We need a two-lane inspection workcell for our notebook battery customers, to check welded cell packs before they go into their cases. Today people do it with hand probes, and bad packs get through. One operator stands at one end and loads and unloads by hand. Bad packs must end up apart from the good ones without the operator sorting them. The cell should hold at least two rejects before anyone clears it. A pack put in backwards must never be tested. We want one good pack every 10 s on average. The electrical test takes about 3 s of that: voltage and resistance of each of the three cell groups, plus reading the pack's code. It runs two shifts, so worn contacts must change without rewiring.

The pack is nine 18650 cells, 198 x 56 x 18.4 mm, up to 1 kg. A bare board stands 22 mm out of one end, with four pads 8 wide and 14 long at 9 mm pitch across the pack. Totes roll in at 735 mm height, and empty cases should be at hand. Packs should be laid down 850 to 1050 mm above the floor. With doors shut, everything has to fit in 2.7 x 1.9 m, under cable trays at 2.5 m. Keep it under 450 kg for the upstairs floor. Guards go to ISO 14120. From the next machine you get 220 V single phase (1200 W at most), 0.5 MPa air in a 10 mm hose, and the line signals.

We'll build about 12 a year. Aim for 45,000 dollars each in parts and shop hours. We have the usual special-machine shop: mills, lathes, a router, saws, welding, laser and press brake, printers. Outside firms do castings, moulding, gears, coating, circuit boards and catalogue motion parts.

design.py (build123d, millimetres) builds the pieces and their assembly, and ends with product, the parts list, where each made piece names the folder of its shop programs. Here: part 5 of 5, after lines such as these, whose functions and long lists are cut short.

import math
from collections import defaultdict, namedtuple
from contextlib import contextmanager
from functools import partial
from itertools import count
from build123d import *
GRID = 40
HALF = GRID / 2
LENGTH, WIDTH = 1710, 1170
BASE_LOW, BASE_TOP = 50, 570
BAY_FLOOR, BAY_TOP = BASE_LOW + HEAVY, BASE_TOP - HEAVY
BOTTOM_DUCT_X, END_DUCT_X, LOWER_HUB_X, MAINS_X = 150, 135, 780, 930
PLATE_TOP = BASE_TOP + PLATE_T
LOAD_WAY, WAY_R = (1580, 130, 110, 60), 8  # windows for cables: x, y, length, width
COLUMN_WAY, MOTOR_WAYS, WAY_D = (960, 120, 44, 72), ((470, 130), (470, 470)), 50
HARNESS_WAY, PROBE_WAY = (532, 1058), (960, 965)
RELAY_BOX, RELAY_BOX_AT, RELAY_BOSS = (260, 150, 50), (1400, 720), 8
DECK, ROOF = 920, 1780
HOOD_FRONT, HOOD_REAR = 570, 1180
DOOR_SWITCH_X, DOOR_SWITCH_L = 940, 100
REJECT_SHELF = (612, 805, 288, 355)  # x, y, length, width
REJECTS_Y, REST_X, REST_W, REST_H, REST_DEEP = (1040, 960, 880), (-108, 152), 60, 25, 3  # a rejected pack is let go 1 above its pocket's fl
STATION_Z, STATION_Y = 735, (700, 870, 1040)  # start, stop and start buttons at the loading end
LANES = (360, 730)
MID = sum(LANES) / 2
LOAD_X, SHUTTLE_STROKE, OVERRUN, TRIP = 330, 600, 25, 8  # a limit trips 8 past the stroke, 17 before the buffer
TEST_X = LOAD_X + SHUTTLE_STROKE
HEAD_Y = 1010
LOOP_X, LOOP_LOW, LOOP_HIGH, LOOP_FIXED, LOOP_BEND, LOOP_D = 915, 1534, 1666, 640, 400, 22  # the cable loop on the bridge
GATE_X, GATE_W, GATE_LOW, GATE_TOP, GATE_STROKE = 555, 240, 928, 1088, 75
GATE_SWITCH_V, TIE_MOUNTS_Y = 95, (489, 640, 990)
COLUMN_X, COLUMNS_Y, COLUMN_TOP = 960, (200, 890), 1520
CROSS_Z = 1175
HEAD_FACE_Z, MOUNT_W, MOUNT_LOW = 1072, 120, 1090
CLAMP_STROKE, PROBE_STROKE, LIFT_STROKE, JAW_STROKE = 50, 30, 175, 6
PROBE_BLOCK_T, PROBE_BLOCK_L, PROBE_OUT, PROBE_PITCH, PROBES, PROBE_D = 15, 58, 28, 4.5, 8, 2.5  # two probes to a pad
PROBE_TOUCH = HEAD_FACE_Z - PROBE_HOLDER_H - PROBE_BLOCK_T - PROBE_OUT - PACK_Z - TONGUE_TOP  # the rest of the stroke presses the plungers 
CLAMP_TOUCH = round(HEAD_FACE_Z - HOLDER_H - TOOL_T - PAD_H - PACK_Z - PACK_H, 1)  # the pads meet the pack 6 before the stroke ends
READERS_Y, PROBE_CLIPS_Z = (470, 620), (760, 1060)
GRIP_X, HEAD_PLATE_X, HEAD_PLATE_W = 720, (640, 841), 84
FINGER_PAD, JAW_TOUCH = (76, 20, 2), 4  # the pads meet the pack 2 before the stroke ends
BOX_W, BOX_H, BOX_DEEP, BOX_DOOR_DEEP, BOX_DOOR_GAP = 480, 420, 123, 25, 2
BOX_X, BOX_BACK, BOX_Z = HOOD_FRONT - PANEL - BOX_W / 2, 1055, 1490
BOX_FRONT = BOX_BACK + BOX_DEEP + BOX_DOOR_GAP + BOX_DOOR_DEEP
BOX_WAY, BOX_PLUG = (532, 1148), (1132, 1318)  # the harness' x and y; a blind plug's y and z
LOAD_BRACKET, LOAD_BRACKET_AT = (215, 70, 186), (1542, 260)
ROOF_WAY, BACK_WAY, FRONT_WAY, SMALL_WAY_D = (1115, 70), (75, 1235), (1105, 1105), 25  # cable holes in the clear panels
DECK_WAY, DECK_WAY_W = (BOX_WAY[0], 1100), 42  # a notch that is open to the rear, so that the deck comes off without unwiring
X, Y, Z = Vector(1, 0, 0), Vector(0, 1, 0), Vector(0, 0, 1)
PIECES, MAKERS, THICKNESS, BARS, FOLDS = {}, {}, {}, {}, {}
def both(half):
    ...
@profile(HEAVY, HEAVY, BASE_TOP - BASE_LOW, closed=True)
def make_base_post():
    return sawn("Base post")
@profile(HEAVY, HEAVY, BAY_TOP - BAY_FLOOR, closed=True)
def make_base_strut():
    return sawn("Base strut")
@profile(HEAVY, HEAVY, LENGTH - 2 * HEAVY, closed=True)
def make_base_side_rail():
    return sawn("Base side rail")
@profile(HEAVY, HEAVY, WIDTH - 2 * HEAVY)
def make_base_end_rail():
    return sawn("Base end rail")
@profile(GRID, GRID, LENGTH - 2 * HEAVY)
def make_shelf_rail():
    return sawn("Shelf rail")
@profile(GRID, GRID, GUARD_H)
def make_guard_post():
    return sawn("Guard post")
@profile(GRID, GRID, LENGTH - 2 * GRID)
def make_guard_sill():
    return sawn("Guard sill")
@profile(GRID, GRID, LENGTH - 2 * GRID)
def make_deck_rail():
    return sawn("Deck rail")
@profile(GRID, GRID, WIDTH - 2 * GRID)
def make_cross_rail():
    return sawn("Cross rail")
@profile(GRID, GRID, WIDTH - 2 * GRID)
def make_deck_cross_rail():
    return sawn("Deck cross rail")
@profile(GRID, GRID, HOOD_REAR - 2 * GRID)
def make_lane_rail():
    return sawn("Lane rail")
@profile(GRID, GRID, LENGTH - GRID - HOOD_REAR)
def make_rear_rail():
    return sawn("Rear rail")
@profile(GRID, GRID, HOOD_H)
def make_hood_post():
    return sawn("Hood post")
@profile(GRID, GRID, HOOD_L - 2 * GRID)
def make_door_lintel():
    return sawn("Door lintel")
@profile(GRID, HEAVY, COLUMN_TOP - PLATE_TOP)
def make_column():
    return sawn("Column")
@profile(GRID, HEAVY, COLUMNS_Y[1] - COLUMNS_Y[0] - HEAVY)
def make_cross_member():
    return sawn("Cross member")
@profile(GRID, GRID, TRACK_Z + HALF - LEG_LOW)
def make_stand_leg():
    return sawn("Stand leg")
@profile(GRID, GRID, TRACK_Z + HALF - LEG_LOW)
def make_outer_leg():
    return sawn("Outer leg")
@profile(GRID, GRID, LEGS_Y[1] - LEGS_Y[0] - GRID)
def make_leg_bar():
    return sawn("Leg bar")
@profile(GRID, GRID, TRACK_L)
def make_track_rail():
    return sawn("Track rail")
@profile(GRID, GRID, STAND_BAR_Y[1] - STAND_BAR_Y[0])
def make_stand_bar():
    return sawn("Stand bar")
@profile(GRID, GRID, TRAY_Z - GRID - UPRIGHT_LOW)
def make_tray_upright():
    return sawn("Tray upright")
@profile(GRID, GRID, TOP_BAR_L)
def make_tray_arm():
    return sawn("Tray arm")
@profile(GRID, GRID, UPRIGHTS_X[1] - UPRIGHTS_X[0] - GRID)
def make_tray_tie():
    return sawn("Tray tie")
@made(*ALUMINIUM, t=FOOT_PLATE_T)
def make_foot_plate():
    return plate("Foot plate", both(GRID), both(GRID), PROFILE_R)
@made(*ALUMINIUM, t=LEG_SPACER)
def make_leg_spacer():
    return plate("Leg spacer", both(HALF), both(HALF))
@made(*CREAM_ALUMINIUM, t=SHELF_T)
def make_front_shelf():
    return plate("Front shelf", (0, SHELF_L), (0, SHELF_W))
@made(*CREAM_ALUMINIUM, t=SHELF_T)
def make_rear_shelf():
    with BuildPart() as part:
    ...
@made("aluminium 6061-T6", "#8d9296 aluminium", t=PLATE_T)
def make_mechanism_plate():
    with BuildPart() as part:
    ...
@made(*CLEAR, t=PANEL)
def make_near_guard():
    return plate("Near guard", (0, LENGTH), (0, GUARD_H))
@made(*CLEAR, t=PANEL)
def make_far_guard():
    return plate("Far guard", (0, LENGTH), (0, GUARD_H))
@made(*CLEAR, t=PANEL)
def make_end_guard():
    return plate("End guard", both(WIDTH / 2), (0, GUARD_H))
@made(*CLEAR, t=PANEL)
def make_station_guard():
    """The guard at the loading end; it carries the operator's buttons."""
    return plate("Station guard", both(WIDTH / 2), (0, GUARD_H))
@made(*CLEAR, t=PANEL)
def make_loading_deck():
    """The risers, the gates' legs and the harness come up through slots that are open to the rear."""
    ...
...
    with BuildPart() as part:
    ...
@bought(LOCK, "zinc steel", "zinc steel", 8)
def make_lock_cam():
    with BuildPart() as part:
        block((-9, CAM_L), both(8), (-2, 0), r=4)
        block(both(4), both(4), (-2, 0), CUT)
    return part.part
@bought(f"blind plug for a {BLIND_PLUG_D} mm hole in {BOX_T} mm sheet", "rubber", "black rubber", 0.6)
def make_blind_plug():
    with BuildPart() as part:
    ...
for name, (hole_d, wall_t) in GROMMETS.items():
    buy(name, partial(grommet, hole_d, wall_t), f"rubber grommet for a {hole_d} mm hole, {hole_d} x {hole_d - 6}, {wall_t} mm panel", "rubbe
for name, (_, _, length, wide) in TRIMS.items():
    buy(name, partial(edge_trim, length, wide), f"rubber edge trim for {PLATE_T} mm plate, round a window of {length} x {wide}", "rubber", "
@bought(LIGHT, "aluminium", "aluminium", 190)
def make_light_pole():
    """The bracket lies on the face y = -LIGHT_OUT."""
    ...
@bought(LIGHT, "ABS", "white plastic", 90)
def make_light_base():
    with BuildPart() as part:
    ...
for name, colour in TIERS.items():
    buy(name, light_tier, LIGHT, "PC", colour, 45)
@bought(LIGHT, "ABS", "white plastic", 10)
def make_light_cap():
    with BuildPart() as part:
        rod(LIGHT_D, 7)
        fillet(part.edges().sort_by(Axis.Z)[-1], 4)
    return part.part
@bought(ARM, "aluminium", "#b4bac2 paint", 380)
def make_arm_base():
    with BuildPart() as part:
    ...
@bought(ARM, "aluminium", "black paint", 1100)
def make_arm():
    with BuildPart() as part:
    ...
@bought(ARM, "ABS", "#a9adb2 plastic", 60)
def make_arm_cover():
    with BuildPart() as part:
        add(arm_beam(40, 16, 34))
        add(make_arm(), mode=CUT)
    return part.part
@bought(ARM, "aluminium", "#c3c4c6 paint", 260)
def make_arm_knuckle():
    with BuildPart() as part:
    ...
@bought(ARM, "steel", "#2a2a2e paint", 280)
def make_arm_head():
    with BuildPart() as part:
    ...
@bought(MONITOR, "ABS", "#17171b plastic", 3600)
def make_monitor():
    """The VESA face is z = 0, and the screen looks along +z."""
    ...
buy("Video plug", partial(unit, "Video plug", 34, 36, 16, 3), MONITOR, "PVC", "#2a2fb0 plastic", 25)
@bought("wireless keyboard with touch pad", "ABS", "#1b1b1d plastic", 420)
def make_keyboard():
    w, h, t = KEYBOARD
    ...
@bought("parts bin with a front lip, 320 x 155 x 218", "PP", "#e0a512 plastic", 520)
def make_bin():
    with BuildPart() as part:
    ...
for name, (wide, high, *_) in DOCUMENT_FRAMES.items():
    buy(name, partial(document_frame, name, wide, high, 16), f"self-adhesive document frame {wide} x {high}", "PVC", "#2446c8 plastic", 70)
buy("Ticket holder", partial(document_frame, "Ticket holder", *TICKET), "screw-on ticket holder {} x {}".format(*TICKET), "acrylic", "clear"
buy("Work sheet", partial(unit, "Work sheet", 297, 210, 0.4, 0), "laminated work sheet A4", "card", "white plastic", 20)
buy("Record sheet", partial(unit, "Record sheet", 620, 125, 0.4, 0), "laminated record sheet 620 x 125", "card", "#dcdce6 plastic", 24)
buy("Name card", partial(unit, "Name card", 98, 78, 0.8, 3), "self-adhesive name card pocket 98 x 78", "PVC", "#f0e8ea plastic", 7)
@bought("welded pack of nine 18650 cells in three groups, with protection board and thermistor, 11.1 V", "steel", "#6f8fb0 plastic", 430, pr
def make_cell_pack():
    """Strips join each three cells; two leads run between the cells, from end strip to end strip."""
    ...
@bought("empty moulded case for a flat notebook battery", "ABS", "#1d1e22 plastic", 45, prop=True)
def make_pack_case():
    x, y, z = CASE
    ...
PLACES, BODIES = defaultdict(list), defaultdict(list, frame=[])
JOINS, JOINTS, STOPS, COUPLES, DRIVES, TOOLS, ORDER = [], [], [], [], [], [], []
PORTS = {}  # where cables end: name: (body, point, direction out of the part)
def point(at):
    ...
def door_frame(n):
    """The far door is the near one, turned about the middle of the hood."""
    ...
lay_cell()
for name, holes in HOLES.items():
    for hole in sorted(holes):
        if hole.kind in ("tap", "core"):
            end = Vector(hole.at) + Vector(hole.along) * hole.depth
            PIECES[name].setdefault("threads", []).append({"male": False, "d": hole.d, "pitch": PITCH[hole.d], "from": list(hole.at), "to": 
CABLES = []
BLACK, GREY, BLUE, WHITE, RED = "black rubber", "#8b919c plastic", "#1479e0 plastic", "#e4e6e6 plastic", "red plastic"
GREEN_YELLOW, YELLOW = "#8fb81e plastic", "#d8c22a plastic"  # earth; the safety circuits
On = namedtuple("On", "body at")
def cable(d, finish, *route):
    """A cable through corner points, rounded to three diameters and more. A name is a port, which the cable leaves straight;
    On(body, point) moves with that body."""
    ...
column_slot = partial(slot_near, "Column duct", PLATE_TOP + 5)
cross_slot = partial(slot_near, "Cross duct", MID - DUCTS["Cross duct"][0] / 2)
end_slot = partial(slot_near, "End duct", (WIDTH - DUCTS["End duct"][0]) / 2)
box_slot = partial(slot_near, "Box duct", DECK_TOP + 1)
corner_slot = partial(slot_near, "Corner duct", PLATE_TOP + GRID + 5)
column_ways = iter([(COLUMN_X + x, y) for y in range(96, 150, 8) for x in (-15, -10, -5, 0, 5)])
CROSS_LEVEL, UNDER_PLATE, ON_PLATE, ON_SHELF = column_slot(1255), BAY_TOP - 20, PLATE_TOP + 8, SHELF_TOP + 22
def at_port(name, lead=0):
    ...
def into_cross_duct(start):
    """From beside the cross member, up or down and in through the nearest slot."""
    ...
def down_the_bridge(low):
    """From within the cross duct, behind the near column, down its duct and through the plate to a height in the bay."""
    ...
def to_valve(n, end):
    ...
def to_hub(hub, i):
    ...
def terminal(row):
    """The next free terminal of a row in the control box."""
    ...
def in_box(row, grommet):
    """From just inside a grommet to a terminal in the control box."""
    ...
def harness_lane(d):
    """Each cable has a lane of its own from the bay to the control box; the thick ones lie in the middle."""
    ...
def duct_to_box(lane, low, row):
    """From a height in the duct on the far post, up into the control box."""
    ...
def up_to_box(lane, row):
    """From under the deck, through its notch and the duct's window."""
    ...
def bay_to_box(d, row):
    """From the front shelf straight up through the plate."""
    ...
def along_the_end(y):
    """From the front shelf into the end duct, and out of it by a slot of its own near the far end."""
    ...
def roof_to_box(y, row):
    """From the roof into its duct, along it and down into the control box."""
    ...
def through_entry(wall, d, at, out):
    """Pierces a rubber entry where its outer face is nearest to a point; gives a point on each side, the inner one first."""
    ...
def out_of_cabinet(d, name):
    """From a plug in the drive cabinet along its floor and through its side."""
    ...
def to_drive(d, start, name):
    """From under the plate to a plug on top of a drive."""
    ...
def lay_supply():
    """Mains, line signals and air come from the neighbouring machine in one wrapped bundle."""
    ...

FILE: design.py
def lay_motor_cables():
    """Motor, encoder and both limit sensors of an axis go straight to its drive."""
    for n, (name, way_down) in enumerate((("shuttle 1", MOTOR_WAYS[0]), ("shuttle 2", MOTOR_WAYS[1]), ("traverse", None)), 1):
        for plug, d, hand in (("motor", 7, 1), ("encoder", 6, -1)):
            start, z = at_port(f"{name} {plug}", 30), UNDER_PLATE + 6 + 4 * hand
            if way_down:
                x, y = way_down[0] + 4 * n, way_down[1] + 8 * hand
                down = [start, (x, y, start.Z), (x, y, z)]
            else:
                down = [*into_cross_duct(start), *down_the_bridge(z)]
            cable(d, BLACK, f"{name} {plug}", *down, *to_drive(d, down[-1], f"Servo drive-{n} {plug}"))
        for k, (end, lead) in enumerate((("home", 100), ("end", 250))):
            z = UNDER_PLATE - 6 - 4 * k
            if way_down:
                start, lane = at_port(f"{name} {end}", 14), MID + 45 * (2 * n - 3) + 4 * k
                x, y = MOTOR_WAYS[1][0] - 3 + 5 * k, MOTOR_WAYS[1][1] + 16 * (2 * n - 3)
                down = [start + Y * 22, (start.X, start.Y + 22, ON_PLATE), (start.X, lane, ON_PLATE), (x + 40, lane, ON_PLATE), (x, y, ON_PLATE + 6), (x, y, z)]
            else:
                start = at_port(f"{name} {end}", lead)
                down = [start, *into_cross_duct(start), *down_the_bridge(z)]
            cable(3, BLACK, f"{name} {end}", *down, *to_drive(3, down[-1], f"Servo drive-{n} {end}"))
    leads = [(f"Servo drive-{n} {plug}", d, finish, row) for n in (1, 2, 3) for plug, d, finish, row in
             (("signal", 6, GREY, "Controller bottom"), ("torque off", 4, YELLOW, "Safety relay bottom"))]
    for name, d, finish, row in [*leads, ("Contactor-1 coil", 6, YELLOW, "Safety relay bottom")]:
        out = out_of_cabinet(d, name)
        cable(d, finish, *out, (880, out[-1].Y - 90, out[-1].Z), (640, 900, out[-1].Z), *bay_to_box(d, row))


def through_the_loop(i):
    """From the lift's carriage round the loop on the bridge, and down the far column into the cross duct."""
    x, z = LOOP_X + 4 * (i % 3 - 1), 4 * (i // 3 - 1)
    y = COLUMNS_Y[1] + 60 + 4 * i
    return [On("traverse", (x - 50, HEAD_Y + 55, LOOP_HIGH + z)), On("traverse", (x, HEAD_Y + 55, LOOP_HIGH + z)), On("traverse", (x, HEAD_Y - 20, LOOP_HIGH + z)),
            (x, LOOP_BEND, LOOP_HIGH + z), (x, LOOP_BEND, LOOP_LOW - z),
            (x, LOOP_FIXED + 200, LOOP_LOW - z), (COLUMN_X, y, LOOP_LOW), (COLUMN_X, y, 1205), (COLUMN_X + 50, y, 1205), (COLUMN_X + 50, cross_slot(WIDTH), CROSS_LEVEL),
            (COLUMN_X, cross_slot(WIDTH), CROSS_LEVEL)]


def from_the_hand(x, z):
    """A slack bight from the gripper up to the lift's carriage."""
    return [On("lift", (x, HEAD_Y - 110, z + 30)), On("lift", (x + 20, HEAD_Y - 190, z)), On("traverse", (x + 30, HEAD_Y - 120, 1470)), On("traverse", (x + 30, HEAD_Y - 70, LOOP_HIGH))]


def lay_air_and_sensors():
    upper, lower = iter(range(len(HUB_PORTS))), iter(range(len(HUB_PORTS)))
    for valve, name in enumerate(("gate 1", "gate 2", "clamp 1", "clamp 2", "probe 1", "probe 2", "lift", "jaw")):
        for k, end in enumerate(("in", "out")):
            air, reed = f"{name} air {end}", f"{name} reed {end}"
            start, level = at_port(air, 14), at_port(f"valve {valve} {end}").Z
            if name.startswith("gate"):
                x, y = MOTOR_WAYS[1][0] - 12 + 6 * k, MOTOR_WAYS[1][1] - 6 + 12 * valve
                cable(4, BLUE, air, (start.X, start.Y, ON_PLATE + 20), (x, y, ON_PLATE + 20), (x, y, level), *to_valve(valve, end))
                start = at_port(reed, 12)
                cable(2.5, BLACK, reed, (start.X + 50, start.Y, start.Z - 15), (start.X + 60, start.Y, ON_PLATE + 40), *to_hub("lower", next(lower)))
            elif name == "lift":
                cable(4, BLUE, air, On("traverse", (start.X, start.Y, LOOP_HIGH)), *through_the_loop(k), *down_the_bridge(level), *to_valve(valve, end))
                start = at_port(reed, 11)
                cable(2.5, BLACK, reed, On("traverse", (start.X, start.Y, LOOP_HIGH)), *through_the_loop(2 + k), *to_hub("upper", next(upper)))
            elif name == "jaw":
                cable(4, BLACK, air, *from_the_hand(start.X + 6 * k, start.Z), *through_the_loop(4 + k), *down_the_bridge(level), *to_valve(valve, end))
                lead = at_port(reed, 11)
                cable(2.5, BLACK, reed, On("lift", (lead.X, HEAD_Y - 60, lead.Z)), *from_the_hand(start.X - 5 - 3 * k, start.Z), *through_the_loop(6 + k), *to_hub("upper", next(upper)))
            else:
                cable(4, BLACK, air, *into_cross_duct(start), *down_the_bridge(level), *to_valve(valve, end))
                cable(2.5, BLACK, reed, *into_cross_duct(at_port(reed, 11)), *to_hub("upper", next(upper)))
    cable(LOOP_D, BLACK, On("traverse", (LOOP_X, HEAD_Y + 15, LOOP_HIGH)), On("traverse", (LOOP_X, HEAD_Y - 20, LOOP_HIGH)), (LOOP_X, LOOP_BEND, LOOP_HIGH),
          (LOOP_X, LOOP_BEND, LOOP_LOW), (LOOP_X, LOOP_FIXED + 15, LOOP_LOW))  # a round drag chain whose bend rolls along the cover, drawn as a cable
    for socket, y in enumerate(READERS_Y, 4):
        end = at_port(f"Computer {socket}", 70)
        cable(5, BLACK, f"reader {y}", *into_cross_duct(at_port(f"reader {y}", 16)), *down_the_bridge(260), (975, end.Y, 260), (end.X, end.Y, 260), end, f"Computer {socket}")
    for n in (1, 2):
        y, x = at_port(f"Nest sensor {n}").Y, HOOD_REAR - 70
        cable(3, BLACK, f"Nest sensor {n}", (x, y, DECK - HALF), (x, y, DECK - 55), (x, MID, DECK - 55), (x, MID, ON_PLATE + 40), *to_hub("lower", next(lower)))
    for n in range(1, len(REJECTS_Y) + 1):
        start, x = at_port(f"reject {n}", 12), sum(REJECT_SHELF[::2]) + 6 + 4 * n
        cable(3, BLACK, f"reject {n}", (x, start.Y, start.Z), (x, 1000, DECK - 20), (x, 1000, ON_PLATE), (830 + 4 * n, 960, ON_PLATE), (830 + 4 * n, MID + 60, ON_PLATE), *to_hub("lower", next(lower)))
    trunk = at_port("upper hub trunk", 20)
    cable(7, GREY, "upper hub trunk", *into_cross_duct(trunk), *down_the_bridge(ON_SHELF), (800, end_slot(300), ON_SHELF), *along_the_end(300), *bay_to_box(7, "Controller bottom"))
    cable(7, GREY, "lower hub trunk", (LOWER_HUB_X, HARNESS_WAY[1] - 60, ON_PLATE + 4), (DECK_WAY[0] + 60, HARNESS_WAY[1], ON_PLATE + 4), *up_to_box(harness_lane(7), "Controller bottom"))


def lay_measuring_leads():
    """Screened pairs, current and sense apart. They go down the far column, which no motor or mains lead shares."""
    d = PROBE_LEAD_D

    def at_board(name, size):
        _, _, out = PORTS[name]
        return [*through_entry(1 if out.X < 0 else -1, size, at_port(name), out)[::-1], name]

    for n, lane in enumerate(LANES, 1):
        name, hand = f"probe {n}", 2 * n - 3
        plug = at_port(f"{name} plug")
        for i in range(PROBES):
            tail = at_port(f"{name} pin {i + 1}")
            cable(1.5, (RED, BLACK)[i % 2], f"{name} pin {i + 1}", On(name, (plug.X - FUSE_PLUG[2] / 2, tail.Y, plug.Z - 18)), On(name, (plug.X - FUSE_PLUG[2] / 2, tail.Y, plug.Z - FUSE_PLUG[1] / 2)))
        knot, out, behind = at_port(f"{name} plug", 25), cross_slot(WIDTH) - DUCT_PITCH, COLUMN_X + 70 + 8 * n
        x, y = COLUMN_X - clip_sizes(2 * d)[1] + hand * d / 2, COLUMNS_Y[1] + GRID + clip_sizes(2 * d)[0]
        end = at_board(f"board {n} probes", d)
        cable(d, GREY, f"{name} plug", On(name, knot + (20, 0, 20)), (knot.X + 60, lane, HEAD_FACE_Z + 60), (knot.X, lane, CROSS_LEVEL - 40), *into_cross_duct(knot),
              (COLUMN_X, out, CROSS_LEVEL + 8 * hand), (behind, out, CROSS_LEVEL + 8 * hand), (behind, y, CROSS_Z - 20 - 8 * n), (x, y, CROSS_Z - 20 - 8 * n), (x, y, PLATE_TOP + 110),
              (PROBE_WAY[0] + 4 * hand, PROBE_WAY[1], PLATE_TOP + 30), (PROBE_WAY[0] + 4 * hand, PROBE_WAY[1], BASE_TOP - 32 + 4 * hand),
              (end[0].X + 30, end[0].Y + 60, BASE_TOP - 32 + 4 * hand), (end[0].X + 30, end[0].Y, end[0].Z), *end)
        for size, finish, row, socket in ((d, GREY, "instrument", n), (5, GREY, "select", 5 + n), (4, BLUE, "supply", 7 + n)):
            start, end = at_port(f"Instrument {socket}", 60 + 8 * n), at_board(f"board {n} {row}", size)
            x = end[0].X + math.copysign(8 * n + (18 if row == "select" else 0), end[0].X - RELAY_BOX_AT[0])
            cable(size, finish, f"Instrument {socket}", start, (x, start.Y + 30, end[0].Z + 25), (x, end[0].Y - 30, end[0].Z), (x, end[0].Y, end[0].Z), *end)


def lay_control_cables():
    for name, d, finish, y, row in (("manifold coils", 7, BLACK, 340, "Controller bottom"), ("manifold feeds", 6, YELLOW, 320, "Safety relay bottom")):
        start = at_port(name, 30 + 10 * (d == 6))
        cable(d, finish, name, start, (580, start.Y, start.Z), (560, end_slot(y), 300), (520, end_slot(y), ON_SHELF), *along_the_end(y), *bay_to_box(d, row))
    start = at_port("dump valve", 70)
    cable(4, YELLOW, "dump valve", start, (start.X, end_slot(370), ON_SHELF), *along_the_end(370), *bay_to_box(4, "Safety relay bottom"))
    start = at_port("pressure switch", 70)
    cable(4, BLACK, "pressure switch", start, (start.X, end_slot(390), ON_SHELF), *along_the_end(390), *bay_to_box(4, "Controller bottom"))
    start = at_port("Computer 2", 200)
    cable(6, BLUE, "Computer 2", start, (start.X - 60, 600, ON_SHELF + 6), (600, 600, ON_SHELF + 6), *bay_to_box(6, "Controller bottom"))
    cable(5, GREY, "Computer 3", at_port("Computer 3", 130), at_port("Instrument 3", 50), "Instrument 3")
    for name, socket in (("load 1", 4), ("load 2", 10), ("load fan", 5)):
        start, end = at_port(name, 28), at_port(f"Instrument {socket}", 40)
        side = LOAD_BRACKET_AT[0] + math.copysign(LOAD_BRACKET[0] / 2 + 14, start.X - LOAD_BRACKET_AT[0])
        cable(4, BLACK, name, start, (side, start.Y, ON_PLATE + 8), (side, LOAD_WAY[1], ON_PLATE + 8), (*LOAD_WAY[:2], ON_PLATE + 8), (*LOAD_WAY[:2], 380), (end.X, end.Y, 380), end,
              f"Instrument {socket}")
    for name in ("Controller top", "Safety relay top"):
        start, end = terminal("Terminal strip top"), terminal(name)
        cable(4, BLUE, start, at_port(start, 55), at_port(end, 30), end)
    start, end = terminal("Safety relay top"), terminal("Controller top")
    cable(5, GREY, start, at_port(start, 40), at_port(end, 45), end)
    start, inside = at_port("stack light", 25), Vector(BOX_WAY[0], BOX_BACK + 72, BOX_Z + BOX_H / 2 - 28)
    cable(6, GREY, "stack light", start, (inside.X, start.Y - 20, start.Z), (inside.X, inside.Y, start.Z), inside, *in_box("Controller top", inside))


def lay_safety_inputs():
    row = "Safety relay bottom"
    for k, name in enumerate(("start 1", "stop 1", "start 2")):
        start, low, high, y = at_port(name, 30), corner_slot(STATION_Z - 30) + DUCT_PITCH * k, corner_slot(790) + DUCT_PITCH * k, WIDTH - GRID - 36 + 7 * k
        cable(5, GREY, name, start, (start.X, y, low), (HALF, y, low), (HALF, y, high), (100, y, high), (DECK_WAY[0] - 60, y, high), *up_to_box(harness_lane(5), row))
    for name in ("stop 2", "reset"):
        start, hinge_side, end = at_port(name, 14), BOX_X - BOX_W / 2 + 35, terminal(row)
        cable(4, GREY, name, On("box door", (start.X, start.Y, start.Z + 35)), On("box door", (start.X - 40, BOX_FRONT - 14, start.Z + 45)),
              On("box door", (hinge_side + 40, BOX_FRONT - 14, start.Z + 45)), (hinge_side, BOX_BACK + 95, BOX_Z), at_port(end, 45), end)
    for n in (1, 2):
        start, x, z = at_port(f"Inside sensor {n}"), HOOD_REAR - 60 + 5 * n, DECK - 62
        cable(4, YELLOW, f"Inside sensor {n}", (x, start.Y, start.Z), (x, start.Y, z), (x, HARNESS_WAY[1] + 5 * n, z), (DECK_WAY[0] + 70, HARNESS_WAY[1] + 5 * n, z - 30),
              *up_to_box(harness_lane(4), row))
        start, lane, z = at_port(f"gate switch {n}"), harness_lane(4), box_slot(FRONT_WAY[1])
        x, y, other = start.X + 2 * (3 - 2 * n), FRONT_WAY[0] + 3 * (3 - 2 * n), LANES[1] + GATE_SWITCH_V
        past = [(start.X, other - 70, start.Z), *[(HOOD_FRONT + 34, other + s, start.Z) for s in both(32)]] if n == 1 else []
        cable(4, BLACK, f"gate switch {n}", *past, (x, other + 80, start.Z), (x, y - 60, start.Z), (x + 8, y, FRONT_WAY[1]), (BOX_WAY[0] + 5 * n, y, FRONT_WAY[1]),
              (BOX_WAY[0] + 5 * n, WIDTH - GRID, z), *duct_to_box(lane, z, row))
        with door_frame(n):  # a door's two switches lie in series; the near lead's spare length hangs in a coil
            post = Vector(HOOD_REAR - GRID - 5, GRID + 4, 0)
            coil = [Vector(1066 - i / 2, 62, 1510) + Y.rotate(Axis.X, -45 * i) * 29 for i in range(-4, 14)] if n == 1 else []
            above = [(1090, 52, 1450), *coil[::-1][:-2], (1060, 62, 1600), (1060, 62, ROOF - 70)] if coil else [post + Z * (ROOF - 70)]
            rise = [(DOOR_SWITCH_X + 40, GRID + 16, DECK + 15), post + Z * (DECK + 15), post + Z * 1420, *above]
            cable(5, BLACK, f"door {n} foot in", *[point(at) for at in rise], f"door {n} top in")
    for k, name in enumerate(("door 1 top out", "door 2 top out", "stop 3")):
        start, (x, y) = at_port(name, 30), (ROOF_WAY[0] + 5.5 * (k - 1), ROOF_WAY[1] + 2 + 3.5 * (k == 1))
        under = [(HOOD_REAR - 46, 52, start.Z + 50), (HOOD_REAR - 46, 50, ROOF - 110)] if k == 2 else [start, (x, start.Y + 20 * (k == 0), start.Z)]
        cable(5, BLACK, name, *under, (x, y, ROOF - 50), (x, y, ROOF + 30), (x, 180 + DUCT_PITCH * k, ROOF + 15), *roof_to_box(180 + DUCT_PITCH * k, "Safety relay top"))


def lay_earth_wires():
    def from_bar(i, *route):
        cable(3.5, GREEN_YELLOW, *out_of_cabinet(3.5, f"earth bar {i}"), *route)

    cable(3.5, GREEN_YELLOW, "earth bar 1", at_port("earth bar 1", 30), at_port("earth cabinet", 20) + Y * 20, "earth cabinet")
    for n in (1, 2, 3):  # each drive has a wire of its own, and earths its motor through the motor cable
        bar, drive = f"earth bar {EARTH_WAYS - n}", f"earth drive {n}"
        start, end = at_port(bar, 30 + 6 * n), at_port(drive, 30 + 6 * n)
        cable(3.5, GREEN_YELLOW, bar, start, (start.X, start.Y, end.Z), end, drive)
    from_bar(2, at_port("earth rear shelf", 30) + Z * 20, "earth rear shelf")
    from_bar(3, at_port("earth front shelf", 40) + Z * 10, "earth front shelf")
    from_bar(4, (860, 950, 200), (640, 910, 200), *bay_to_box(3.5, "earth box"))
    from_bar(5, (915, 1050, 300), at_port("earth base", 50) - Y * 25, "earth base")
    x, y = next(column_ways)
    z, start = column_slot(740), at_port("earth bridge", 30)
    from_bar(6, (915, 1000, BAY_TOP - 50), (x, y + 60, BAY_TOP - 50), (x, y, BAY_TOP - 50), (x, y, z), (COLUMN_X + 50, y, z), (COLUMN_X + 50, start.Y, z), start, "earth bridge")
    from_bar(7, (905, 1040, 440), at_port("earth plate", 50) - Z * 30, "earth plate")
    cable(3.5, GREEN_YELLOW, "earth plate top", at_port("earth plate top", 50) + Z * 8, "earth guard")
    start, end = at_port("earth sill", 30), at_port("earth deck rail from sill", 25)
    cable(3.5, GREEN_YELLOW, "earth sill", start, (start.X, start.Y - 12, end.Z - 60), (end.X, start.Y - 12, end.Z - 40), end, "earth deck rail from sill")
    start, end = at_port("earth deck rail", 50), at_port("earth hood", 50)
    cable(3.5, GREEN_YELLOW, "earth deck rail", start, (start.X + 20, end.Y, end.Z - 15), "earth hood")


lay_supply()
lay_motor_cables()
lay_air_and_sensors()
lay_measuring_leads()
lay_control_cables()
lay_safety_inputs()
lay_earth_wires()


def copies(piece):
    shape = MAKERS[piece]()
    return [plane.location * shape for plane in PLACES[piece]]


def probes(stroke):
    """Both probe heads at this stroke, with their plungers as far in as the packs press them."""
    pins = {f"probe {n} pin {i + 1}": max(0, stroke - PROBE_TOUCH) for n in (1, 2) for i in range(PROBES)}
    return {"probe 1": stroke, "probe 2": stroke, **pins}


if __name__ == "__main__":
    assembly = Compound(children=[
        *copies("Base post"),  # Base post
        *copies("Base strut"),  # Base strut
        *copies("Base side rail"),  # Base side rail
        *copies("Base end rail"),  # Base end rail
        *copies("Shelf rail"),  # Shelf rail
        *copies("Guard post"),  # Guard post
        *copies("Guard sill"),  # Guard sill
        *copies("Deck rail"),  # Deck rail
        *copies("Cross rail"),  # Cross rail
        *copies("Deck cross rail"),  # Deck cross rail
        *copies("Lane rail"),  # Lane rail
        *copies("Rear rail"),  # Rear rail
        *copies("Hood post"),  # Hood post
        *copies("Door lintel"),  # Door lintel
        *copies("Column"),  # Column
        *copies("Cross member"),  # Cross member
        *copies("Stand leg"),  # Stand leg
        *copies("Outer leg"),  # Outer leg
        *copies("Leg bar"),  # Leg bar
        *copies("Track rail"),  # Track rail
        *copies("Stand bar"),  # Stand bar
        *copies("Tray upright"),  # Tray upright
        *copies("Tray arm"),  # Tray arm
        *copies("Tray tie"),  # Tray tie
        *copies("Foot plate"),  # Foot plate
        *copies("Leg spacer"),  # Leg spacer
        *copies("Front shelf"),  # Front shelf
        *copies("Rear shelf"),  # Rear shelf
        *copies("Mechanism plate"),  # Mechanism plate
        *copies("Near guard"),  # Near guard
        *copies("Far guard"),  # Far guard
        *copies("End guard"),  # End guard
        *copies("Station guard"),  # Station guard
        *copies("Loading deck"),  # Loading deck
        *copies("Rear deck"),  # Rear deck
        *copies("Hood front"),  # Hood front
        *copies("Hood back"),  # Hood back
        *copies("Roof"),  # Roof
        *copies("Door"),  # Door
        *copies("Door stiffener"),  # Door stiffener
        *copies("Door stop"),  # Door stop
        *copies("Reject shelf"),  # Reject shelf
        *copies("Reject rest"),  # Reject rest
        *copies("Tray floor"),  # Tray floor
        *copies("Tray divider"),  # Tray divider
        *copies("Tray back"),  # Tray back
        *copies("Pocket back"),  # Pocket back
        *copies("Pocket front"),  # Pocket front
        *copies("Pocket side"),  # Pocket side
        *copies("Pocket floor"),  # Pocket floor
        *copies("Shuttle bed"),  # Shuttle bed
        *copies("Traverse bed"),  # Traverse bed
        *copies("Bed foot"),  # Bed foot
        *copies("Fixed block"),  # Fixed block
        *copies("Free block"),  # Free block
        *copies("Slider"),  # Slider
        *copies("Carriage spacer"),  # Carriage spacer
        *copies("Coupling housing"),  # Coupling housing
        *copies("Limit flag"),  # Limit flag
        *copies("Shuttle cover"),  # Shuttle cover
        *copies("Traverse cover"),  # Traverse cover
        *copies("Motor bracket"),  # Motor bracket
        *copies("Motor gusset"),  # Motor gusset
        *copies("Motor plate"),  # Motor plate
        *copies("Belt case"),  # Belt case
        *copies("Belt case lid"),  # Belt case lid
        *copies("Loop bracket"),  # Loop bracket
        *copies("Carriage plate"),  # Carriage plate
        *copies("Riser"),  # Riser
        *copies("Pedestal"),  # Pedestal
        *copies("Nest"),  # Nest
        *copies("Gate pane"),  # Gate pane
        *copies("Gate comb"),  # Gate comb
        *copies("Gate header"),  # Gate header
        *copies("Gate carrier"),  # Gate carrier
        *copies("Gate foot"),  # Gate foot
        *copies("Gate hanger"),  # Gate hanger
        *copies("Head mount"),  # Head mount
        *copies("Tool holder"),  # Tool holder
        *copies("Probe holder"),  # Probe holder
        *copies("Clamp shoe"),  # Clamp shoe
        *copies("Probe block"),  # Probe block
        *copies("Lift plate"),  # Lift plate
        *copies("Head plate"),  # Head plate
        *copies("Gripper post"),  # Gripper post
        *copies("Gripper plate"),  # Gripper plate
        *copies("Finger"),  # Finger
        *copies("Control box"),  # Control box
        *copies("Box door"),  # Box door
        *copies("Box doubler"),  # Box doubler
        *copies("Lock keeper"),  # Lock keeper
        *copies("Back plate"),  # Back plate
        *copies("Relay board"),  # Relay board
        *copies("Air set plate"),  # Air set plate
        *copies("Valve plate"),  # Valve plate
        *copies("Drive plate"),  # Drive plate
        *copies("Load bracket"),  # Load bracket
        *copies("Hammer nut M5"),  # Hammer nut M5
        *copies("Hammer nut M6"),  # Hammer nut M6
        *copies("Bearing shim"),  # Bearing shim
        *copies("Bearing spacer"),  # Bearing spacer
        *copies("Wide washer M4"),  # Wide washer M4
        *copies("Wide washer M5"),  # Wide washer M5
        *copies("Weld boss"),  # Weld boss
        *copies("Bearing lock nut"),  # Bearing lock nut
        *copies("Toothed washer"),  # Toothed washer
        *copies("Earthing plate"),  # Earthing plate
        *copies("Earth lug"),  # Earth lug
        *copies("Lug sleeve"),  # Lug sleeve
        *copies("Loop clip"),  # Loop clip
        *copies("Mains clip"),  # Mains clip
        *copies("Probe lead clip"),  # Probe lead clip
        *copies("Circlip"),  # Circlip
        *copies("Foot stud"),  # Foot stud
        *copies("Foot base"),  # Foot base
        *copies("Stand foot stud"),  # Stand foot stud
        *copies("Stand foot base"),  # Stand foot base
        *copies("Corner bracket"),  # Corner bracket
        *copies("Column foot"),  # Column foot
        *copies("End cap"),  # End cap
        *copies("Door hinge leaf"),  # Door hinge leaf
        *copies("Door hinge flap"),  # Door hinge flap
        *copies("Box hinge leaf"),  # Box hinge leaf
        *copies("Box hinge flap"),  # Box hinge flap
        *copies("Door handle"),  # Door handle
        *copies("Door switch"),  # Door switch
        *copies("Switch actuator"),  # Switch actuator
        *copies("Roller channel"),  # Roller channel
        *copies("Roller"),  # Roller
        *copies("Roof duct"),  # Roof duct
        *copies("Roof duct cover"),  # Roof duct cover
        *copies("Column duct"),  # Column duct
        *copies("Column duct cover"),  # Column duct cover
        *copies("Bridge duct"),  # Bridge duct
        *copies("Bridge duct cover"),  # Bridge duct cover
        *copies("Cross duct"),  # Cross duct
        *copies("Cross duct cover"),  # Cross duct cover
        *copies("Bottom duct"),  # Bottom duct
        *copies("Bottom duct cover"),  # Bottom duct cover
        *copies("End duct"),  # End duct
        *copies("End duct cover"),  # End duct cover
        *copies("Box duct"),  # Box duct
        *copies("Box duct cover"),  # Box duct cover
        *copies("Corner duct"),  # Corner duct
        *copies("Corner duct cover"),  # Corner duct cover
        *copies("Shuttle rail"),  # Shuttle rail
        *copies("Traverse rail"),  # Traverse rail
        *copies("Carriage"),  # Carriage
        *copies("Shuttle ball screw"),  # Shuttle ball screw
        *copies("Shuttle ball nut"),  # Shuttle ball nut
        *copies("Traverse ball screw"),  # Traverse ball screw
        *copies("Traverse ball nut"),  # Traverse ball nut
        *copies("Fixed bearing inner"),  # Fixed bearing inner
        *copies("Free bearing inner"),  # Free bearing inner
        *copies("Free bearing outer"),  # Free bearing outer
        *copies("Fixed bearing outer"),  # Fixed bearing outer
        *copies("Buffer"),  # Buffer
        *copies("Clamp pad"),  # Clamp pad
        *copies("Coupling"),  # Coupling
        *copies("Shuttle servo"),  # Shuttle servo
        *copies("Traverse servo"),  # Traverse servo
        *copies("Angle head shaft"),  # Angle head shaft
        *copies("Angle head"),  # Angle head
        *copies("Servo shaft"),  # Servo shaft
        *copies("Screw pulley"),  # Screw pulley
        *copies("Motor pulley"),  # Motor pulley
        *copies("Belt"),  # Belt
        *copies("Limit sensor"),  # Limit sensor
        *copies("Inside sensor"),  # Inside sensor
        *copies("Gate switch"),  # Gate switch
        *copies("Gate actuator"),  # Gate actuator
        *copies("Tie mount"),  # Tie mount
        *copies("Nest sensor"),  # Nest sensor
        *copies("Gate cylinder"),  # Gate cylinder
        *copies("Gate rods"),  # Gate rods
        *copies("Probe cylinder"),  # Probe cylinder
        *copies("Probe rods"),  # Probe rods
        *copies("Clamp cylinder"),  # Clamp cylinder
        *copies("Clamp rods"),  # Clamp rods
        *copies("Lift cylinder"),  # Lift cylinder
        *copies("Lift rods"),  # Lift rods
        *copies("Reed switch"),  # Reed switch
        *copies("Flow elbow"),  # Flow elbow
        *copies("Gripper body"),  # Gripper body
        *copies("Gripper jaw"),  # Gripper jaw
        *copies("Finger pad"),  # Finger pad
        *copies("Probe plug"),  # Probe plug
        *copies("Probe socket"),  # Probe socket
        *copies("Probe plunger"),  # Probe plunger
        *copies("Air set"),  # Air set
        *copies("Filter bowl"),  # Filter bowl
        *copies("Filter element"),  # Filter element
        *copies("Gauge"),  # Gauge
        *copies("Shut off knob"),  # Shut off knob
        *copies("Valve manifold"),  # Valve manifold
        *copies("Sensor hub"),  # Sensor hub
        *copies("Servo drive"),  # Servo drive
        *copies("Contactor"),  # Contactor
        *copies("Main switch"),  # Main switch
        *copies("Earth bar"),  # Earth bar
        *copies("Code reader"),  # Code reader
        *copies("Computer"),  # Computer
        *copies("Instrument"),  # Instrument
        *copies("Load resistor"),  # Load resistor
        *copies("Reader lens"),  # Reader lens
        *copies("Drive cabinet"),  # Drive cabinet
        *copies("Drive cabinet lid"),  # Drive cabinet lid
        *copies("Relay box"),  # Relay box
        *copies("Relay box lid"),  # Relay box lid
        *copies("Top entry"),  # Top entry
        *copies("Side entry"),  # Side entry
        *copies("Select entry"),  # Select entry
        *copies("Measuring entry"),  # Measuring entry
        *copies("Power supply"),  # Power supply
        *copies("Outlet box"),  # Outlet box
        *copies("Outlet lid"),  # Outlet lid
        *copies("Angle plug"),  # Angle plug
        *copies("Load fan"),  # Load fan
        *copies("Box vent"),  # Box vent
        *copies("Mounting rail"),  # Mounting rail
        *copies("Controller"),  # Controller
        *copies("Safety relay"),  # Safety relay
        *copies("Terminal strip"),  # Terminal strip
        *copies("Stop button"),  # Stop button
        *copies("Stop button contacts"),  # Stop button contacts
        *copies("Start button"),  # Start button
        *copies("Start button contacts"),  # Start button contacts
        *copies("Reset button"),  # Reset button
        *copies("Reset button contacts"),  # Reset button contacts
        *copies("Lock nut"),  # Lock nut
        *copies("Lock barrel"),  # Lock barrel
        *copies("Lock plug"),  # Lock plug
        *copies("Lock cam"),  # Lock cam
        *copies("Blind plug"),  # Blind plug
        *copies("Box grommet"),  # Box grommet
        *copies("Plate grommet"),  # Plate grommet
        *copies("Hood grommet"),  # Hood grommet
        *copies("Monitor grommet"),  # Monitor grommet
        *copies("Load way trim"),  # Load way trim
        *copies("Column way trim"),  # Column way trim
        *copies("Light pole"),  # Light pole
        *copies("Light base"),  # Light base
        *copies("Green tier"),  # Green tier
        *copies("Amber tier"),  # Amber tier
        *copies("Red tier"),  # Red tier
        *copies("Light cap"),  # Light cap
        *copies("Arm base"),  # Arm base
        *copies("Arm"),  # Arm
        *copies("Arm cover"),  # Arm cover
        *copies("Arm knuckle"),  # Arm knuckle
        *copies("Arm head"),  # Arm head
        *copies("Monitor"),  # Monitor
        *copies("Video plug"),  # Video plug
        *copies("Keyboard"),  # Keyboard
        *copies("Bin"),  # Bin
        *copies("Front document frame"),  # Front document frame
        *copies("Rear document frame"),  # Rear document frame
        *copies("Ticket holder"),  # Ticket holder
        *copies("Work sheet"),  # Work sheet
        *copies("Record sheet"),  # Record sheet
        *copies("Name card"),  # Name card
        *copies("Cell pack"),  # Cell pack
        *copies("Pack case"),  # Pack case
        *copies("Button screw M4x8"),  # Button screw M4x8
        *copies("Button screw M4x10"),  # Button screw M4x10
        *copies("Button screw M4x12"),  # Button screw M4x12
        *copies("Button screw M4x16"),  # Button screw M4x16
        *copies("Button screw M4x25"),  # Button screw M4x25

        *copies("Button screw M5x10"),  # Button screw M5x10
        *copies("Button screw M5x12"),  # Button screw M5x12
        *copies("Button screw M5x16"),  # Button screw M5x16
        *copies("Button screw M5x20"),  # Button screw M5x20
        *copies("Button screw M5x25"),  # Button screw M5x25
        *copies("Button screw M5x40"),  # Button screw M5x40
        *copies("Button screw M6x12"),  # Button screw M6x12
        *copies("Button screw M6x16"),  # Button screw M6x16
        *copies("Button screw M6x20"),  # Button screw M6x20
        *copies("Button screw M8x25"),  # Button screw M8x25
        *copies("Cap screw M3x8"),  # Cap screw M3x8
        *copies("Cap screw M3x16"),  # Cap screw M3x16
        *copies("Cap screw M3x25"),  # Cap screw M3x25
        *copies("Cap screw M4x12"),  # Cap screw M4x12
        *copies("Cap screw M4x20"),  # Cap screw M4x20
        *copies("Cap screw M4x25"),  # Cap screw M4x25
        *copies("Cap screw M4x35"),  # Cap screw M4x35
        *copies("Cap screw M4x45"),  # Cap screw M4x45
        *copies("Cap screw M5x12"),  # Cap screw M5x12
        *copies("Cap screw M5x16"),  # Cap screw M5x16
        *copies("Cap screw M5x20"),  # Cap screw M5x20
        *copies("Cap screw M5x30"),  # Cap screw M5x30
        *copies("Cap screw M5x35"),  # Cap screw M5x35
        *copies("Cap screw M5x55"),  # Cap screw M5x55
        *copies("Cap screw M5x60"),  # Cap screw M5x60
        *copies("Cap screw M5x65"),  # Cap screw M5x65
        *copies("Cap screw M5x70"),  # Cap screw M5x70
        *copies("Cap screw M6x12"),  # Cap screw M6x12
        *copies("Cap screw M6x16"),  # Cap screw M6x16
        *copies("Cap screw M6x20"),  # Cap screw M6x20
        *copies("Cap screw M6x45"),  # Cap screw M6x45
        *copies("Cap screw M6x55"),  # Cap screw M6x55
        *copies("Cap screw M8x20"),  # Cap screw M8x20
        *copies("Cap screw M8x50"),  # Cap screw M8x50
        *copies("Dowel"),  # Dowel
        *copies("Foot lock nut"),  # Foot lock nut
        *copies("Nut M4"),  # Nut M4
        *copies("Nut M5"),  # Nut M5
        *copies("Nut M8"),  # Nut M8
        *copies("Post nut"),  # Post nut
        *copies("Probe dowel"),  # Probe dowel
        *copies("Set screw"),  # Set screw
        *copies("Slot dowel"),  # Slot dowel
        *copies("Small dowel"),  # Small dowel
        *copies("Stop nut"),  # Stop nut
    ])

    for joint_entry in JOINTS:
        if joint_entry["name"] in ("shuttle 1", "shuttle 2"):  # a nest leaves the hood only under an open gate
            joint_entry["after"] = {joint_entry["name"].replace("shuttle", "gate"): GATE_STROKE}

    product = {
        "name": "Two-lane cell pack inspection workcell",
        "yearly": 12,
        "pieces": {name: entry for name, entry in PIECES.items() if PLACES[name]},
        "bodies": dict(BODIES),
        "joins": JOINS,
        "joints": JOINTS,
        "stops": STOPS,
        "couples": COUPLES,
        "drives": DRIVES,
        "tools": TOOLS,
        "carries": [{"on": ["Nest-1"], "newtons": 185}, {"on": ["Nest-2"], "newtons": 185},  # clamp 157, probes 16, pack 10
                    {"on": ["Tray floor-1"], "newtons": 200}],  # a hand leans on it
        # 220 V single phase, 16 A: from the bundle, through a clip, to the main switch with its residual-current breaker. It feeds the
        #   contactors in the drive cabinet, and these the three servo drives (1.6 A each, 5 A peak), each with a motor and an encoder
        #   cable to its servo and a cable to each of its two limit sensors; no axis needs a holding brake. It also feeds four outlets,
        #   looped from box to box: roof supply (1.2 A), computer (1 A), monitor (0.2 A), instrument (0.2 A).
        # Earth: from the main switch to the bar, and from there to the three drives, cabinet, base, both shelves, plate, bridge and control box; straps go
        #   on from the plate to the sill, from that to the deck rail and from that to the hood. Motors and cased units are earthed by their own cables.
        # 24 V, 10 A: from the roof through its duct to the fused terminal strip, and on to controller and safety relay.
        #   Controller outputs: sixteen valve coils (manifold cable), stack light, and pulse and enable to each drive (signal cables).
        #   Inputs: the upper hub (twelve reed switches, two of them the gripper's), the lower hub (four reed switches, two nest sensors,
        #   three reject sensors), the air set's pressure switch (a lead of its own; no cycle starts under 0.4 MPa) and the safety relay's state.
        #   The code readers hang on the computer, whose PoE ports feed them (48 V, 3 W each).
        # Safety relay, all in two channels. Inputs: three emergency stops, two switches in series on each door, the two start buttons,
        #   two gate switches, two inside sensors, the line's stop, and the reset button on the box's door. Its eight outputs have cables of their own:
        #   contactors, dump valve: on while no stop is pressed and both doors are shut; the drives brake, and the pilot checks hold every cylinder.
        #   torque-off input of each shuttle's drive: free while both start buttons are held, or while its gate is shut and its nest inside.
        #   feed of the gates' coils: on only while both start buttons are held; let go, the valves centre and the gates stand still.
        #   feed of the heads' coils (clamps, probes), feed of the hand's coils (lift, gripper), torque-off input of the traverse's
        #   drive: on while both start buttons are held, or while both gates are shut.
        # Measuring: two probes on each of the four pads of a pack's board, through the fused plug on the head and a screened lead to that
        #   lane's relay board, and on to the instrument. It feeds and selects the boards (24 V, 40 mA), draws 1 A from one cell group at a
        #   time into a 4 ohm resistor, and runs the resistors' 24 V fan.
        # Air, 0.5 MPa (gates shut at 0.3): 10 mm hose to air set and manifold, two 4 mm tubes from each valve to its cylinder's flow elbows.
        "cables": CABLES,
        "order": ORDER,
        "show": [
            {"move": {"gate 1": GATE_STROKE, "gate 2": GATE_STROKE}, "seconds": 0.4},
            {"move": {"shuttle 1": -SHUTTLE_STROKE, "shuttle 2": -SHUTTLE_STROKE}, "seconds": 0.9},
            {"move": {"shuttle 1": 0, "shuttle 2": 0}, "seconds": 0.9},
            {"move": {"gate 1": 0, "gate 2": 0}, "seconds": 0.4},
            {"move": {"clamp 1": CLAMP_TOUCH + 0.5, "clamp 2": CLAMP_TOUCH + 0.5}, "seconds": 0.3},
            {"move": probes(PROBE_TOUCH), "seconds": 0.3},
            {"move": probes(PROBE_STROKE), "seconds": 0.2},
            {"move": probes(PROBE_TOUCH), "seconds": 0.2},
            {"move": probes(0), "seconds": 0.2},
            {"move": {"clamp 1": 0, "clamp 2": 0}, "seconds": 0.3},
            {"move": {"shuttle 1": GRIP_X - TEST_X, "traverse": LANES[0] - HEAD_Y}, "seconds": 0.9},
            {"move": {"lift": LIFT_STROKE}, "seconds": 0.5},
            {"move": {"jaw 1": JAW_TOUCH + 0.1}, "seconds": 0.2},
            {"move": {"lift": 0}, "seconds": 0.5},
            {"move": {"traverse": REJECTS_Y[0] - HEAD_Y, "shuttle 1": 0}, "seconds": 0.9},
            {"move": {"lift": LIFT_STROKE}, "seconds": 0.5},
            {"move": {"jaw 1": 0}, "seconds": 0.2},
            {"move": {"lift": 0}, "seconds": 0.5},
            {"move": {"traverse": 0}, "seconds": 0.2},
        ],
        "spec": {"grams": 355000, "volts": 220, "watts": 1200},
    }
